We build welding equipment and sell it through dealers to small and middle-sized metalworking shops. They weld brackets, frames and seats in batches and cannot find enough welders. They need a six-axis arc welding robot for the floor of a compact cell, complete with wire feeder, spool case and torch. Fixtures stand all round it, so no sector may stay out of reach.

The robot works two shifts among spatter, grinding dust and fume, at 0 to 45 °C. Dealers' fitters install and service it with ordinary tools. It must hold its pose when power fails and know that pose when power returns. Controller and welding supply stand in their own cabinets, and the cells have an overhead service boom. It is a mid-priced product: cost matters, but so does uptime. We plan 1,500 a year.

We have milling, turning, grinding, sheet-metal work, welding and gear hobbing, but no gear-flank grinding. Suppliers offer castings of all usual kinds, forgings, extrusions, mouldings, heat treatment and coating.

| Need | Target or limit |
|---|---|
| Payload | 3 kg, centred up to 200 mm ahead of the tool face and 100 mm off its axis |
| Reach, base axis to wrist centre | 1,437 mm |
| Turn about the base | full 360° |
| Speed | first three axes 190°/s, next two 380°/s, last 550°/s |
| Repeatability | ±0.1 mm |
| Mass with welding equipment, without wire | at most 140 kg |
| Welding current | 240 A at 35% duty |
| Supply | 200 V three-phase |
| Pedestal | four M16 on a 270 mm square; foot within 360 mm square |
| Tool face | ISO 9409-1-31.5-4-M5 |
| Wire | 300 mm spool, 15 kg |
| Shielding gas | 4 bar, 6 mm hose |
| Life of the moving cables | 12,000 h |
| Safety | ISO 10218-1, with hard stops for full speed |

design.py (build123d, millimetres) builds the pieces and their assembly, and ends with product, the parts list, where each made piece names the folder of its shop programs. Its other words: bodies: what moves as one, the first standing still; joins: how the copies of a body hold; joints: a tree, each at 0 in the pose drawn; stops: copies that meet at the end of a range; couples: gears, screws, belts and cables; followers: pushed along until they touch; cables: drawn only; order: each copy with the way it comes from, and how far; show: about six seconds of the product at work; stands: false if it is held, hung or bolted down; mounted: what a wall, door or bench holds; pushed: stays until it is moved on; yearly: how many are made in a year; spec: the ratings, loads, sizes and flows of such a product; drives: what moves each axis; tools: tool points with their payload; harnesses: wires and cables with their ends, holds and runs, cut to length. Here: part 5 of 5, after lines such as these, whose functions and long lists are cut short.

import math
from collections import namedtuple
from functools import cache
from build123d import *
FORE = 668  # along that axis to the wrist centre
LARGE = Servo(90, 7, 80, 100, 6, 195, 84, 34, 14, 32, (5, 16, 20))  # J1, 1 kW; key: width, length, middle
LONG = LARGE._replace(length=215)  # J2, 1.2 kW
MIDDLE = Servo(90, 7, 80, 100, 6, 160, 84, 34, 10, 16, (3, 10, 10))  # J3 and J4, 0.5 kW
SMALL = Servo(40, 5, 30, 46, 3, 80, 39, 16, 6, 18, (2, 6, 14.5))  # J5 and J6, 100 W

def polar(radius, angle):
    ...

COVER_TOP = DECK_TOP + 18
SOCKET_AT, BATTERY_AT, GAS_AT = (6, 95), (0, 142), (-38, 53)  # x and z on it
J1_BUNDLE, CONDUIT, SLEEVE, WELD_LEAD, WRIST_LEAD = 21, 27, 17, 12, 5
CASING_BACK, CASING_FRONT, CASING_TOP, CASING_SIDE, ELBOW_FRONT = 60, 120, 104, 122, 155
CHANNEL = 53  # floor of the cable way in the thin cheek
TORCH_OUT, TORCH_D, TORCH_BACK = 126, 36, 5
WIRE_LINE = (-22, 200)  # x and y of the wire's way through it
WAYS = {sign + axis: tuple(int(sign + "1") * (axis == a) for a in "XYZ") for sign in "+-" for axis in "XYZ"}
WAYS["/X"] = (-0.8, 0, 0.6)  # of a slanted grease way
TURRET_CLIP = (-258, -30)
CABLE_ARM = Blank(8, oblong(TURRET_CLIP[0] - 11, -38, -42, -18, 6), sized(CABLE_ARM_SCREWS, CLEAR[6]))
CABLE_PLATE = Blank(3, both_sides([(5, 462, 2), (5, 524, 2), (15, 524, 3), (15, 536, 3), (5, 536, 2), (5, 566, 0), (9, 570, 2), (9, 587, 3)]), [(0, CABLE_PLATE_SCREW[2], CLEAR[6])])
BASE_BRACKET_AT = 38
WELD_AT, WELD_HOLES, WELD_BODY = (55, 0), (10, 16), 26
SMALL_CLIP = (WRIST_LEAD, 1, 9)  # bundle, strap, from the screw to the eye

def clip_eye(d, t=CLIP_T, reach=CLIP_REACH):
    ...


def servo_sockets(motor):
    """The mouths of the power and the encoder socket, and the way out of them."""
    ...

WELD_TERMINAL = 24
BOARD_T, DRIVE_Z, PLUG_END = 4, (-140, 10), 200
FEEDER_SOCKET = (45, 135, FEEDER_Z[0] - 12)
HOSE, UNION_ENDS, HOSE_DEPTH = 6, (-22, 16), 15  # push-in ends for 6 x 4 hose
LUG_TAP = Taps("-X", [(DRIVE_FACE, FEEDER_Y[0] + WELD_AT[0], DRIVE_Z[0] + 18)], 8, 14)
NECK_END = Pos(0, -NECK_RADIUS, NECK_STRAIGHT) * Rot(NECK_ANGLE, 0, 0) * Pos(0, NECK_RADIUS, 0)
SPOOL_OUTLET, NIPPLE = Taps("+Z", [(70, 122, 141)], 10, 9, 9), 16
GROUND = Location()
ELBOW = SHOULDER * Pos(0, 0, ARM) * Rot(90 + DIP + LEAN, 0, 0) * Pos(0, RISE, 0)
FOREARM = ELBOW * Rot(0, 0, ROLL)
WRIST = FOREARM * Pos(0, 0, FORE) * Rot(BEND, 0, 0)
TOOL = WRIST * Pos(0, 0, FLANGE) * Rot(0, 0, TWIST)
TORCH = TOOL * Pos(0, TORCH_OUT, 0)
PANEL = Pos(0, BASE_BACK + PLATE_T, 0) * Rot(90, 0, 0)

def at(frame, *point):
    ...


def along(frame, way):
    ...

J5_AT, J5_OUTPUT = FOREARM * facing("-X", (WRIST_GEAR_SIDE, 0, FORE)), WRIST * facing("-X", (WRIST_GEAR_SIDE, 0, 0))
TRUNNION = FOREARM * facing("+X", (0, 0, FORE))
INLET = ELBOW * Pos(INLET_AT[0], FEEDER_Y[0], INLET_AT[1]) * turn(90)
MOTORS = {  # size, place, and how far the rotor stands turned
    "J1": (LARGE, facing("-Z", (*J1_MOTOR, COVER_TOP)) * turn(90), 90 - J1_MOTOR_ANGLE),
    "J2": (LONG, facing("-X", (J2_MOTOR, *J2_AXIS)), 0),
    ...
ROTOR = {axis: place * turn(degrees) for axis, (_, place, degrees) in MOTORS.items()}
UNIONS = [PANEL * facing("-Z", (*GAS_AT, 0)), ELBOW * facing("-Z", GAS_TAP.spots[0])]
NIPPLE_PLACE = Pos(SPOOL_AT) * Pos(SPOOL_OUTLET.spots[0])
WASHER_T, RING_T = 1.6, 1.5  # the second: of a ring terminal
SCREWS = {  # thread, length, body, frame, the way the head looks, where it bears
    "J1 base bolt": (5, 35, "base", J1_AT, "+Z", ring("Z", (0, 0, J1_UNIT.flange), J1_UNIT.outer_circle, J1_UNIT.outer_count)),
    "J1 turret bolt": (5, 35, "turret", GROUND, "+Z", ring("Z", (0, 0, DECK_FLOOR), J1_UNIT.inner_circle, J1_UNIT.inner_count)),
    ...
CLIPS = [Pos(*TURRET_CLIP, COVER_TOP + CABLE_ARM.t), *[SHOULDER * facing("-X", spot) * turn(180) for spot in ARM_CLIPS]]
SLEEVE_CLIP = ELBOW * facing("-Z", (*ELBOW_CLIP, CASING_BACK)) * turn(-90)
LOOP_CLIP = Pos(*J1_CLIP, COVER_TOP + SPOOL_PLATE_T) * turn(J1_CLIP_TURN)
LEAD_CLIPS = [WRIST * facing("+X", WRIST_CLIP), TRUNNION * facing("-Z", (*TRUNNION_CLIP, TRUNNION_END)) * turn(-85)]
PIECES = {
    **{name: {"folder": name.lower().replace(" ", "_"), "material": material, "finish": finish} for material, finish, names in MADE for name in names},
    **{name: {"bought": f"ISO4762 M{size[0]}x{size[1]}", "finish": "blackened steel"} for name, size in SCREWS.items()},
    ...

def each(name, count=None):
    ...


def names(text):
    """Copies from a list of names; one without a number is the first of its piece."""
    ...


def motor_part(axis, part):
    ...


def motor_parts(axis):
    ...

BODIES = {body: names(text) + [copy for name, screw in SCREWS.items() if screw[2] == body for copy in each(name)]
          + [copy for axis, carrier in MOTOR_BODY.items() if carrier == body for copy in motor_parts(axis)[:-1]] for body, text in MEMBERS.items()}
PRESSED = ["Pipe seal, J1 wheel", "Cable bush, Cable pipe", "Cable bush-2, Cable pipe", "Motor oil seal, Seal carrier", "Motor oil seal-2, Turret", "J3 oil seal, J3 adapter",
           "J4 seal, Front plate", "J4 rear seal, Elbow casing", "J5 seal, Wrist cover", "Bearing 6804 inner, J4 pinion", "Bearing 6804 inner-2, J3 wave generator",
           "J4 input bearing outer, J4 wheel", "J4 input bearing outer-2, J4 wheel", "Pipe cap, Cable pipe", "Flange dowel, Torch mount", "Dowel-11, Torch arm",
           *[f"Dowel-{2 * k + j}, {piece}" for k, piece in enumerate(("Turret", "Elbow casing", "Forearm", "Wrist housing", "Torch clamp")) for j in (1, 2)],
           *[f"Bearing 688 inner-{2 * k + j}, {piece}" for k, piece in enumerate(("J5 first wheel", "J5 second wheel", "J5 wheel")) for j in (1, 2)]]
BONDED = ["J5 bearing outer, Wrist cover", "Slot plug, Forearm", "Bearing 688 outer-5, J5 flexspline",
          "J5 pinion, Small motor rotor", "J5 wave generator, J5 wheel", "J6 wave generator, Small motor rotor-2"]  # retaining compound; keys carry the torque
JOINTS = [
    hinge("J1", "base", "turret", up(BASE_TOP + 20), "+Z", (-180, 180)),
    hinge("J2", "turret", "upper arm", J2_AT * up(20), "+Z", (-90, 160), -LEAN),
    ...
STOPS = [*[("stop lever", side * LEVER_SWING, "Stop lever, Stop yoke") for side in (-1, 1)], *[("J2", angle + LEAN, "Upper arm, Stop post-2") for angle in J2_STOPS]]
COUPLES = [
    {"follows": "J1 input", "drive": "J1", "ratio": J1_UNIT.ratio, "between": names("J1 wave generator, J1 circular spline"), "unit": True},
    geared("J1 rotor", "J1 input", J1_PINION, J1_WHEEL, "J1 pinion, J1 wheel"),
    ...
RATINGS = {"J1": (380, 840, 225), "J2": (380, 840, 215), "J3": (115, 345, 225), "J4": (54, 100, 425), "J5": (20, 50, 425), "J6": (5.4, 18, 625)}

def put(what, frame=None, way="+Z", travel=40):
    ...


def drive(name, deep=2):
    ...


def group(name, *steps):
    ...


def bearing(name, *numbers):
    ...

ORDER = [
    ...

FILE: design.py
    group("wrist unit", put("Front plate"), put(bearing("J4 bearing"), ELBOW, "-Z"), put("Bearing retainer", ELBOW, "-Z"), drive("Retainer screw"), put("J4 seal", ELBOW), put("Grease plug", ELBOW),
          put("J4 shaft", ELBOW, travel=110), put("Forearm", ELBOW), put("Hub ring", ELBOW, "-Z", 80), put("J4 flexspline", ELBOW, "-Z", 80), drive("J4 hub screw"),
          put("J4 circular spline", ELBOW, "-Z", 60), drive("J4 spline screw"), put("@J4 input", ELBOW, "-Z", 60), put("J4 circlip", ELBOW, "-Z"),
          {"put": ["@J5 motor unit"], "path": [along(FOREARM, move) for move in ((25, 0, 0), (0, 0, 2.75), (58, 0, 0), (0, 0, -2.75), (57, 0, 0))]}, drive("J5 motor screw"),
          put("@wrist", FOREARM, "+Y", 150),
          put("J5 circular spline, J5 flexspline", J5_AT, travel=50), drive("J5 unit screw"), drive("J5 hub screw", 20), drive("Trunnion screw"), put("Slot plug", TRUNNION),
          put("@J5 input", J5_AT), put("@J5 first shaft", J5_AT), put("@J5 second shaft", J5_AT),
          put("Dowel-5, Dowel-6", FOREARM, "-X"), put("J5 gear cover", FOREARM, "-X"), drive("J5 cover screw"), put("Grease plug-2, Grease plug-3", FOREARM, "-X")),
    put("@wrist unit", ELBOW, travel=80), drive("Wrist unit bolt"), put("J4 rear seal", ELBOW, "-Z"), put("Casing plug", ELBOW),
    group("J4 pinion", put("J4 pinion"), put(bearing("Bearing 6804", 1), ELBOW, "-Z"), put("Circlip", ELBOW, "-Z")),
    group("J4 motor unit", put(motor_parts("J4")), put("Middle key-2", ROTOR["J4"], "+X"), put("Draw nut-2", ELBOW), put("Motor gasket-2", ELBOW), put("J4 adapter", ELBOW), drive("J4 motor screw"),
          put("@J4 pinion", ELBOW), drive("J4 centre screw"), put("Adapter gasket", ELBOW, travel=60)),
    put("@J4 motor unit", ELBOW, "-Z", 70), put(each("Adapter washer", 4), ELBOW, "-Z"), drive("J4 adapter screw"),
    put("Cable arm", GROUND, travel=15), drive("Cable arm screw"), put("Elbow bracket", ELBOW, "-Z"), drive("Elbow bracket screw"),
    group("wire drive", put("Feeder motor"), put("Feeder insulating wall", ELBOW, "-X"), put("Feeder roll drive", ELBOW, "-X"),
          put(each("Feeder insulating bush", 3), ELBOW, "-X", 60), drive("Roll drive screw")),
    group("feeder", put("Feeder case"), put("@wire drive", ELBOW, "-X", 100), drive("Feeder wall screw"), drive("Feeder hood screw"),
          put(each("Hose coupling", 2), ELBOW), put("Gas union-2", ELBOW, "-Z"), put("Feeder plate", ELBOW, "-Y"), drive("Feeder screw")),
    put("@feeder", ELBOW, "+Y"), drive("Feeder plate screw"),
    put("Cable bush", GROUND), put("Cable bush-2", GROUND, "-Z", 200), put("Spool plate", GROUND), drive("Spool plate screw"),
    put("Pipe cap", GROUND), *[drive(f"{body} earth screw") for body in ("Base", "Turret", "Arm", "Elbow")],
    group("connector plate", put("Connector plate"), put("Battery box, Gas union", PANEL, "-Z", 60), put("Main socket, Main insert", PANEL, "-Z"), drive("Socket screw"),
          put("Base bracket", PANEL), drive("Base bracket screw")),
    put("@connector plate", PANEL, "-Z", 120), drive("Connector plate screw"),
    group("cable plate", put("Cable plate")), {"put": ["@cable plate"], "path": [along(FOREARM, (0, 0, 63)), along(FOREARM, (30, 0, 0))]}, drive("Cable plate screw"),
    put("J1 clip", GROUND), drive("J1 clip screw"), put("Conduit clip", GROUND), put("Conduit clip-2, Conduit clip-3", GROUND, "-X"), put("Sleeve clip", ELBOW, "-Z"), drive("Elbow clip screw"),
    drive("Turret clip screw"), drive("Arm clip screw"), put("Inlet bracket", ELBOW, "+Y"), drive("Inlet bracket screw"), put("Weld socket", INLET, "-Z"), drive("Inlet screw"),
    drive("Feeder lug screw"), put("Feeder guard end", ELBOW), put("Feeder guard", ELBOW, "-X", 80), drive("Feeder guard screw"),
    put("Forearm gasket", FOREARM, "+X"), put("Forearm cover", FOREARM, "+X"), drive("Forearm cover screw"),
    put(each("Backup cell", 4), PANEL, "-Z", 60), put("Battery lid", PANEL, "-Z"), drive("Battery lid screw"),
    put("Spool case", GROUND), drive("Spool case screw"), put("Conduit nipple", GROUND),
    put("Flange insulator", TOOL),
    group("torch arm", put("Torch arm"), put("Dowel-11", TOOL, "-Z")),
    group("torch holder", put("Torch mount"), put("Flange dowel", TOOL, "-Z"), put("@torch arm", TOOL), drive("Torch arm screw"), put(each("Bolt sleeve", 4), TOOL), put(each("Flange washer", 4), TOOL)),
    put("@torch holder", TOOL), drive("Flange screw"),
    group("torch", put("Torch clamp"), put("Dowel-9, Dowel-10", TOOL, "+X"), put("Torch body", TOOL, "-Z"), put("Torch set screw", TOOL, "+X"), drive("Torch lock screw"),
          put("Torch neck", TOOL), put("Torch nozzle", TORCH * NECK_END)),
    put("@torch", TOOL, "-X"), drive("Tongue screw"), put("Torch plug", ELBOW),
]


# =====================================================================================================================
# Wiring
# =====================================================================================================================
# The cabinet (processor, six-axis amplifier, supplies, brake relays, stop board) and the welding supply stand apart.
# The stop buttons open the amplifier's contactor and the brake relays there, so the springs set all six brakes.
# Each axis has eleven pins of the main socket, in the order of these lines; the screens are earthed in the cabinet.
#   200 V three-phase  amplifier axis 1 to 6  5 A (J1), 6 A (J2), 3 A (J3, J4), 1 A (J5, J6), up to three times that for seconds  four pins -> power plugs
#   24 V brakes        brake relays           0.6 A (J1 to J4), 0.3 A (J5, J6)                                                    two pins -> power plugs
#   5 V encoders       processor board        0.2 A each; supply and data on two twisted pairs in one screen                      five pins -> encoder plugs
#   6 V backup         four C cells           under 1 mA, on a twisted pair                                                       battery box -> encoder plugs
#   24 V feeder        welding supply         3 A motor, 0.3 A gas valve                                                          pins 67 to 70 -> feeder plug
#   welding current    welding supply         240 A at 35% duty, 140 A without end; back through the work                         weld socket -> roll drive -> torch cable
#   protective earth   cabinet, works' earth  6 mm2 from the leading contact; 10 mm2 bonds across J1, J2 and J3                   base -> turret -> upper arm, elbow
# The welding supply watches the current in the protective wires, and shuts off if welding current strays into them.
MOTOR_WIRES = {LARGE: ("AWG18", 5, 0.6), LONG: ("AWG16", 6, 0.6), MIDDLE: ("AWG20", 3, 0.6), SMALL: ("AWG24", 1, 0.3)}
# mm2 of a core in the encoder cable and in the backup pair, then their diameters. The long way to the wrist takes heavier cores for its 5 V.
ARM_PAIRS, LONG_PAIRS, WRIST_PAIRS = (0.14, 0.14, 3.3, 1.9), (0.25, 0.14, 3.7, 1.9), (0.05, 0.05, 2.2, 1.3)


def end(on, by, frame, point, out, **more):
    return {"on": names(on)[0], "by": by, "at": at(frame, *point), "out": along(frame, out), **more}


def hold(frame, point, way, **more):
    return {"at": at(frame, *point), "along": along(frame, way), **more}


def led(frame, *points):
    return [at(frame, *point) for point in points]


def covered(cover, *via):
    return {"via": list(via), "cover": cover}


def earth(body, out, copy=1):
    """A ring terminal on a bare, machined face, under a screw of its own."""
    *_, frame, way, spots = SCREWS[f"{body} earth screw"]
    return end(f"{body} earth screw-{copy}", "ring M6", frame, Vector(spots[copy - 1]) - Vector(WAYS[way]) * RING_T, out, row=along(frame, way))


def motor_ends(axis):
    size, place, _ = MOTORS[axis]
    power, encoder, out = servo_sockets(size)
    plugs = ("Micro-Fit 2x3", "JST GH 7") if size is SMALL else ("M17 7", "M12 8")
    more = {"row": along(place, "+Z"), "keyed": f"tagged {axis}"}
    return {f"{axis} power": end(motor_part(axis, "case"), plugs[0], place, power, out, **more),
            f"{axis} encoder": end(motor_part(axis, "case" if size is SMALL else "cap"), plugs[1], place, encoder, out, **more)}


def motor_lines(axis, kind):
    """The lines of a motor: net, size and colour, amps. Six wires, the encoder cable with its screen, and the backup pair."""
    gauge, amps, brake = MOTOR_WIRES[MOTORS[axis][0]]
    return [(f"{axis} U", f"{gauge} {kind} red", amps), (f"{axis} V", f"{gauge} {kind} white", amps), (f"{axis} W", f"{gauge} {kind} black", amps), ("PE", f"{gauge} {kind} green-yellow", 0),
            (f"{axis} brake", f"AWG24 {kind} yellow", brake), ("brake return", f"AWG24 {kind} blue", brake), ("+5V", "red", 0.2), ("0V", "black", 0.2),
            (f"{axis} data A", "white", 0.02), (f"{axis} data B", "brown", 0.02), ("screen", "bare", 0), ("+6V", "orange", 0.001), ("backup return", "grey", 0.001)]


def pins(plug, first, count):
    return [f"{plug}.{first + k}" for k in range(count)]


def base_pins(axis):
    before = int(axis[1]) - 1
    return pins("main", 11 * before + 1, 11) + pins("cells", 2 * before + 1, 2)


def motor_pins(axis):
    return pins(f"{axis} power", 1, 6) + pins(f"{axis} encoder", 1, 7)


def wired(axis, starts, ends, pairs=ARM_PAIRS, kind="flex"):
    """The wires and cables of a motor, between two rows of pins."""
    rows = [[net, a, b, size, amps] for (net, size, amps), a, b in zip(motor_lines(axis, kind), starts, ends)]
    kinds = f"2x2x{pairs[0]} screened PTFE robot cable", f"2x{pairs[1]} twisted pair PTFE robot cable"
    return {"wires": rows[:6], "cables": [{"kind": kind, "d": d, "from": cores[0][1].split(".")[0], "to": cores[0][2].split(".")[0],
                                           "cores": [[net, a.split(".")[1], b.split(".")[1], colour, amps] for net, a, b, colour, amps in cores]}
                                          for kind, d, cores in zip(kinds, pairs[2:], (rows[6:11], rows[11:]))]}


# The wrist unit has its own leads, which part from the arm's harness under the forearm cover.
INLINE = {"J5": (48.5, 11.5, 528), "J6": (48.5, -11.5, 528)}


def inline(axis, out, **more):
    return end("Cable plate", "Micro-Fit 2x7", FOREARM, INLINE[axis], out, row=along(FOREARM, "+Y"), keyed=f"tagged {axis}", **more)


def wrist_lead(axis, after, holds, runs, **more):
    lines = wired(axis, pins("inline", 1, 13), motor_pins(axis), WRIST_PAIRS, "flex PTFE")
    return {"name": f"{axis} lead", "after": after, "ends": {"inline": inline(axis, "+Z", **more), **motor_ends(axis)}, "holds": holds, "runs": runs, **lines}


J5_COIL = [(30, 19, 90), (30, 21, 150), (29, 22, 210), (27, 23, 270), (25, 24, 330), (23.5, 25, 30), (23, 26, 90), (23, 27, 140)]  # place along J5, radius, angle
WRIST_LEADS = [
    wrist_lead("J5", "J5 pinion-1", {"fork": hold(FOREARM, (29, 27, 528), "-Z")}, [
        ["inline", 53, *led(FOREARM, (43, 18, 549), (33, 26, 548)), "fork"],
        ["fork", 90, *led(FOREARM, (24, 30, 502), (0, 26, 504)), "J5 power"],
        ["fork", 115, *led(FOREARM, (28, 18, 508), (14, 12, 510)), "J5 encoder"]]),
    # The J6 lead lies still in the trunnion. Across J5 it is a flat coil beside the motor, which opens and closes without twist.
    wrist_lead("J6", "J6 unit screw-1", {"cheek tie": hold(FOREARM, (CHANNEL + CABLE_PLATE.t + 3, -3, 560), "+Z", tie="Cable plate-1", after="Cable plate screw-1"),
                                         "trunnion": hold(LEAD_CLIPS[1], clip_eye(*SMALL_CLIP), "-Y", by="Wrist clip-2"),
                                         "wrist": hold(LEAD_CLIPS[0], clip_eye(*SMALL_CLIP), "-Y", by="Wrist clip-1"), "motor": hold(WRIST, (15, 24, -20), (0.1, 0.3, 1))}, [
        ["inline", 31, "cheek tie"],
        covered("sleeve", "cheek tie", 158, *led(FOREARM, (59, -10, 580), (61, 2, 620), (62, 10, 652), (46, 8, FORE - 2)), "trunnion"),
        covered("sleeve", "trunnion", 197, *led(WRIST, *[(x, *polar(r, a)) for x, r, a in J5_COIL]), "wrist"),
        ["wrist", 88, *led(WRIST, (15, -23, -21), (12, 0, -36)), "motor"],
        ["motor", 50, *led(WRIST, (17, 29, 5)), "J6 power"],
        ["motor", 28, "J6 encoder"]], fitted_in_place=True),
]
ARM_LINES = [wired(axis, base_pins(axis), pins(f"{axis} inline", 1, 13), LONG_PAIRS) if axis in INLINE else wired(axis, base_pins(axis), motor_pins(axis)) for axis in MOTORS]

HARNESS = {
    "name": "Arm",
    "after": "Spool plate screw-1",  # laid while the base is open; its ends go onto the connector plate before that is closed
    "ends": {
        "main": end("Main socket", "heavy-duty 72", PANEL, (*SOCKET_AT, 12), "+Z", drawn="Main insert-1", amps=10),
        "cells": end("Battery box", "Micro-Fit 2x6", PANEL, (BATTERY_AT[0] - 38, BATTERY_AT[1] - 16, 42), "-Y", row=[1, 0, 0]),
        "base earth": earth("Base", "+X"), "base bond": earth("Base", (-0.6, 0.8, 0), 2), "arm earth": earth("Arm", "-Z"), "elbow earth": earth("Elbow", "+Y"),
        **{name: earth("Turret", "-X", k) for k, name in enumerate(("turret earth", "arm bond", "elbow bond"), 1)},
        **{name: plug for axis in MOTORS if axis not in INLINE for name, plug in motor_ends(axis).items()},
        **{f"{axis} inline": inline(axis, "-Z", mates=f"{axis} lead.inline") for axis in INLINE},
        "feeder": end("Feeder case", "M17 4", ELBOW, FEEDER_SOCKET, "-Z"),
        "gas out": end("Gas union-2", "fitting", UNIONS[1], (0, 0, UNION_ENDS[1]), "+Z"),
        "gas in": end("Gas union", "fitting", UNIONS[0], (0, 0, UNION_ENDS[0]), "-Z"),
    },
    "holds": {
        "panel": hold(PANEL, (SOCKET_AT[0] - 1, SOCKET_AT[1] - 12, 46), (0, -0.7, 1)),
        "base tie": hold(PANEL, (0, BASE_BRACKET_AT + 15, 102), "+Z", tie="Base bracket-1", after="Base bracket screw-1"),
        "J1 clip": hold(LOOP_CLIP, clip_eye(J1_BUNDLE), "-Y", by="J1 clip-1"),
        "turret": hold(GROUND, (-98, TURRET_CLIP[1], COVER_TOP + CABLE_ARM.t + 7), "+X", tie="Cable arm-1"),
        "J2": hold(GROUND, (118, -95, 328), (1, -0.5, -0.3)),
        "supply": hold(CLIPS[0] * Pos(0, 40, 0), clip_eye(CONDUIT), "-Y"),
        **{f"clip {k}": hold(place, clip_eye(CONDUIT), "+Y" if k > 1 else "-Y", by=f"Conduit clip-{k}") for k, place in enumerate(CLIPS, 1)},
        "clip 4": hold(SLEEVE_CLIP, clip_eye(SLEEVE), "+Y", by="Sleeve clip-1"),
        "elbow": hold(ELBOW, (36, 79, 0), (-0.1, 0, -1)),
        "feeder tie": hold(ELBOW, (36, CASING_TOP - 5, -176), "-Z", tie="Feeder plate-1"),
        "J3": hold(ELBOW, (55, -85, -165), (1, -0.5, 0)),
        "elbow tie": hold(ELBOW, (0, -13, 14), "+Z", tie="Elbow bracket-1"),
        "forearm tie": hold(FOREARM, (CHANNEL - 5, 0, 468), "+Z", tie="Cable plate-1", after="Cable plate-1"),
    },
    "runs": [
        ["main", 37, "panel", 70, "base tie"],
        ["cells", 120, *led(PANEL, (-28, 70, 58)), "base tie"],
        ["base earth", 100, [-15, 58, 125], "panel"],
        ["base bond", 145, [36, 72, 110], [20, 70, 65], "base tie"],
        ["gas in", 95, "base tie"],
        # Across J1 the wires lie loose in a spatter-proof sleeve, each free to twist over its whole length: up the pipe and through a loop above it.
        covered("grey sleeve", "base tie", 700, [0, -8, 95], [0, -4, 150], [0, 0, 200], [0, 0, 320], [2, 4, 410], [-24, 32, 476], [-62, 62, 440], [-88, 80, 366], "J1 clip"),
        covered("sleeve", "J1 clip", 250, [-188, 80, 338], [-180, 0, 338], "turret"),
        ["J1 clip", 180, [-170, 90, 332], [-140, 52, 322], "turret earth"],
        ["arm bond", 200, [-150, 36, 320], [-212, 50, 328], "supply"],
        ["elbow bond", 210, [-150, 22, 318], [-212, 42, 326], "supply"],
        covered("sleeve", "turret", 176, [-50, -28, 350], [-44, -28, 400], "J1 power"),
        covered("sleeve", "turret", 218, [-48, -38, 355], [-42, -42, 430], "J1 encoder"),
        covered("sleeve", "turret", 240, [-50, -45, 335], [0, -78, 335], [60, -87, 335], "J2"),
        covered("sleeve", "J2", 95, [148, -130, 312], "J2 power"),
        covered("sleeve", "J2", 130, [172, -128, 314], "J2 encoder"),
        covered("grey sleeve", "J1 clip", 165, [-205, 92, 340], "supply"),
        covered("conduit 20", "supply", 40, "clip 1", 760, [-238, -180, 305], [-228, -320, 335], [-210, -315, 465], [-198, -185, 555], "clip 2", 200, "clip 3"),
        covered("sleeve", "clip 3", 79, "arm earth"),
        covered("grey sleeve", "clip 3", 560, *led(ELBOW, (-178, -110, 30), (-176, -18, 48), (-165, 52, 54), (-112, 92, 52)), "clip 4", 72, "elbow"),  # a free loop, without ties
        ["elbow", 175, *led(ELBOW, (16, 70, -34), (-22, 60, -10), (-34, 60, 36)), "elbow earth"],
        ["elbow", 180, "feeder tie", 215, *led(ELBOW, (31, 95, -220), (26, 108, -260), (38, 155, -262)), "gas out"],  # the hose swings clear of the plate's edge
        covered("sleeve", "feeder tie", 165, *led(ELBOW, (48, 88, -240), (48, 112, -272)), "feeder"),
        covered("sleeve", "elbow", 195, *led(ELBOW, (5, 72, -48), (-45, 62, -59), (-62, 34, -59)), "J4 power"),
        covered("sleeve", "elbow", 205, *led(ELBOW, (15, 70, -65), (-25, 60, -92), (-46, 33, -94)), "J4 encoder"),
        covered("sleeve", "elbow", 380, *led(ELBOW, (22, 66, -85), (12, 20, -140), (15, -50, -162)), "J3"),
        covered("sleeve", "J3", 85, *led(ELBOW, (82, -105, -145)), "J3 power"),
        covered("sleeve", "J3", 125, *led(ELBOW, (108, -106, -145)), "J3 encoder"),
        covered("sleeve", "elbow", 170, *led(ELBOW, (22, 64, -36), (6, 24, -38), (0, -8, -18)), "elbow tie", 488, *led(FOREARM, (0, 0, 70), (0, 0, 180), (5, 0, 320), (36, 0, 415)), "forearm tie"),
        *[["forearm tie", 54.5, f"{axis} inline"] for axis in INLINE],
    ],
    "wires": [
        *[wire for lines in ARM_LINES for wire in lines["wires"]],
        *[[net, f"main.{67 + k}", f"feeder.{k + 1}", size, amps] for k, (net, size, amps) in enumerate(
            (("feed", "AWG20 flex brown", 3), ("feed return", "AWG20 flex blue", 3), ("valve", "AWG24 flex violet", 0.3), ("valve return", "AWG24 flex grey", 0.3)))],
        ["PE", "main.PE", "base earth.1", "6 mm2 flex green-yellow"],
        *[["PE", f"{start} bond.1", f"{body} earth.1", "10 mm2 flex PTFE green-yellow"] for start, body in (("base", "turret"), ("arm", "arm"), ("elbow", "elbow"))],
    ],
    "cables": [*[cable for lines in ARM_LINES for cable in lines["cables"]], {"kind": "PU hose 6x4 grey", "d": HOSE, "from": "gas in", "to": "gas out"}],
}

# No welding current runs on the arm. The welding supply's own cable, a part that wears, hangs from the cell's boom with slack for
# the whole reach and is plugged in behind the feeder; from there a short, still lead goes to the roll drive
WELD_HARNESS = {
    "name": "Weld lead",
    "after": "Inlet screw-1",
    "ends": {"inlet": end("Weld socket", "ferrule", INLET, (*WELD_AT, WELD_TERMINAL), "+Z"),
             "lug": end("Feeder lug screw", "ring M8", ELBOW, LUG_TAP.spots[0], "-Z", row=along(ELBOW, "-X"), after="Feeder lug screw-1")},
    "runs": [["inlet", 59, "lug"]],
    "wires": [["weld", "inlet.1", "lug.1", "50 mm2 flex silicone black", 140]],
}

product = {
    "name": "Six-axis arc welding robot, 3 kg, 1437 mm",
    "yearly": 1500,
    "pieces": PIECES,
    "bodies": BODIES,
    "joins": [[*names(pair), kind] for kind, pairs in (("press", PRESSED), ("glue", BONDED)) for pair in pairs],
    "joints": JOINTS,
    "couples": COUPLES,
    "followers": [{"joint": "stop lever", "between": names("Stop lever, Stop post"), "pushed": True}],
    "stops": [{"joint": joint, "at": angle, "between": names(pair)} for joint, angle, pair in STOPS],
    "drives": [{"joint": axis, "by": [motor_part(axis, "stator"), motor_part(axis, "rotor")], "rated": rated, "peak": peak, "speed": speed, "brake": True}
               for axis, (rated, peak, speed) in RATINGS.items()],
    "tools": [{"on": "Tool flange-1", "at": at(TOOL, 0, 0, 0), "payload_kg": 3}],
    "order": ORDER,
    "harnesses": [HARNESS, WELD_HARNESS, *WRIST_LEADS],
    # The wire's conduit from the spool, and the torch's own cable, which carries wire, gas and welding current. Both are bought ready
    # made and hang free between their ends; they are only drawn, with their points riding on the nearest link
    # The conduit is 1.8 m long: its ends come 1.5 m apart at most, and the rest goes into its bends.
    "cables": [{"d": 11, "finish": "black rubber", "through": [
        ["turret", at(NIPPLE_PLACE, 0, 0, NIPPLE), [0, 0.4, 1]], ["turret", [86, 490, 757], [-0.14, 0.94, 0.3]],
        ["upper arm", [27, 785, 848], [-0.15, 0.83, 0.54]], ["upper arm", [-3, 925, 1088], [-0.12, 0, 1]],
        ["elbow", [-34, 805, 1318], [-0.05, -0.82, 0.57]], ["elbow", [-23, 500, 1379], [0.05, -1, 0.04]], ["elbow", at(ELBOW, *WIRE_LINE, DRIVE_Z[0]), along(ELBOW, "+Z")]]},
               {"d": 35, "finish": "black rubber", "through": [
        ["elbow", at(ELBOW, *WIRE_LINE, PLUG_END), along(ELBOW, "+Z")], ["elbow", [-140, -378, 1246], [-0.6, -0.55, -0.58]], ["forearm", [-260, -536, 1092], [-0.36, -0.82, -0.44]],
        ["forearm", [-264, -690, 1093], [0.42, -0.85, 0.3]], ["forearm", [-130, -777, 1093], [0.84, -0.38, -0.38]], ["flange", at(TORCH, 0, 0, TORCH_BACK), along(TORCH, "+Z")]]}],
    "show": [
        {"move": {"J1": -35, "J2": 30, "J3": 5, "J4": -50, "J5": -10, "J6": -10}, "seconds": 1.2},
        {"move": {"J1": -30, "J2": 45, "J3": 12, "J4": -30, "J5": -20, "J6": -45}, "seconds": 0.7},
        {"move": {"J1": 0, "J2": 34, "J3": -4, "J4": -50, "J5": -24, "J6": -10}, "seconds": 1.3, "steady": True},
        {"move": {"J1": 30, "J2": 45, "J3": 12, "J4": -70, "J5": -20, "J6": 25}, "seconds": 1.3, "steady": True},
        {"move": {"J1": 150, "J2": 5, "J3": 25, "J4": -20, "J5": 15, "J6": 60}, "seconds": 1.3},
        {"move": {axis: 0 for axis in RATINGS}, "seconds": 1.4},
    ],
    "stands": False,
    "mounted": ["Base-1"],
    "spec": {"grams": 110000 + 11000, "volts": 200,  # the arm, and an estimate for feeder, spool case, torch and their brackets
             "flows": [{"of": "argon", "bar": 4, "in": at(UNIONS[0], 0, 0, UNION_ENDS[1] - 3), "out": at(UNIONS[1], 0, 0, -5), "bore": 3.5}]},  # up to the feeder's valve
}
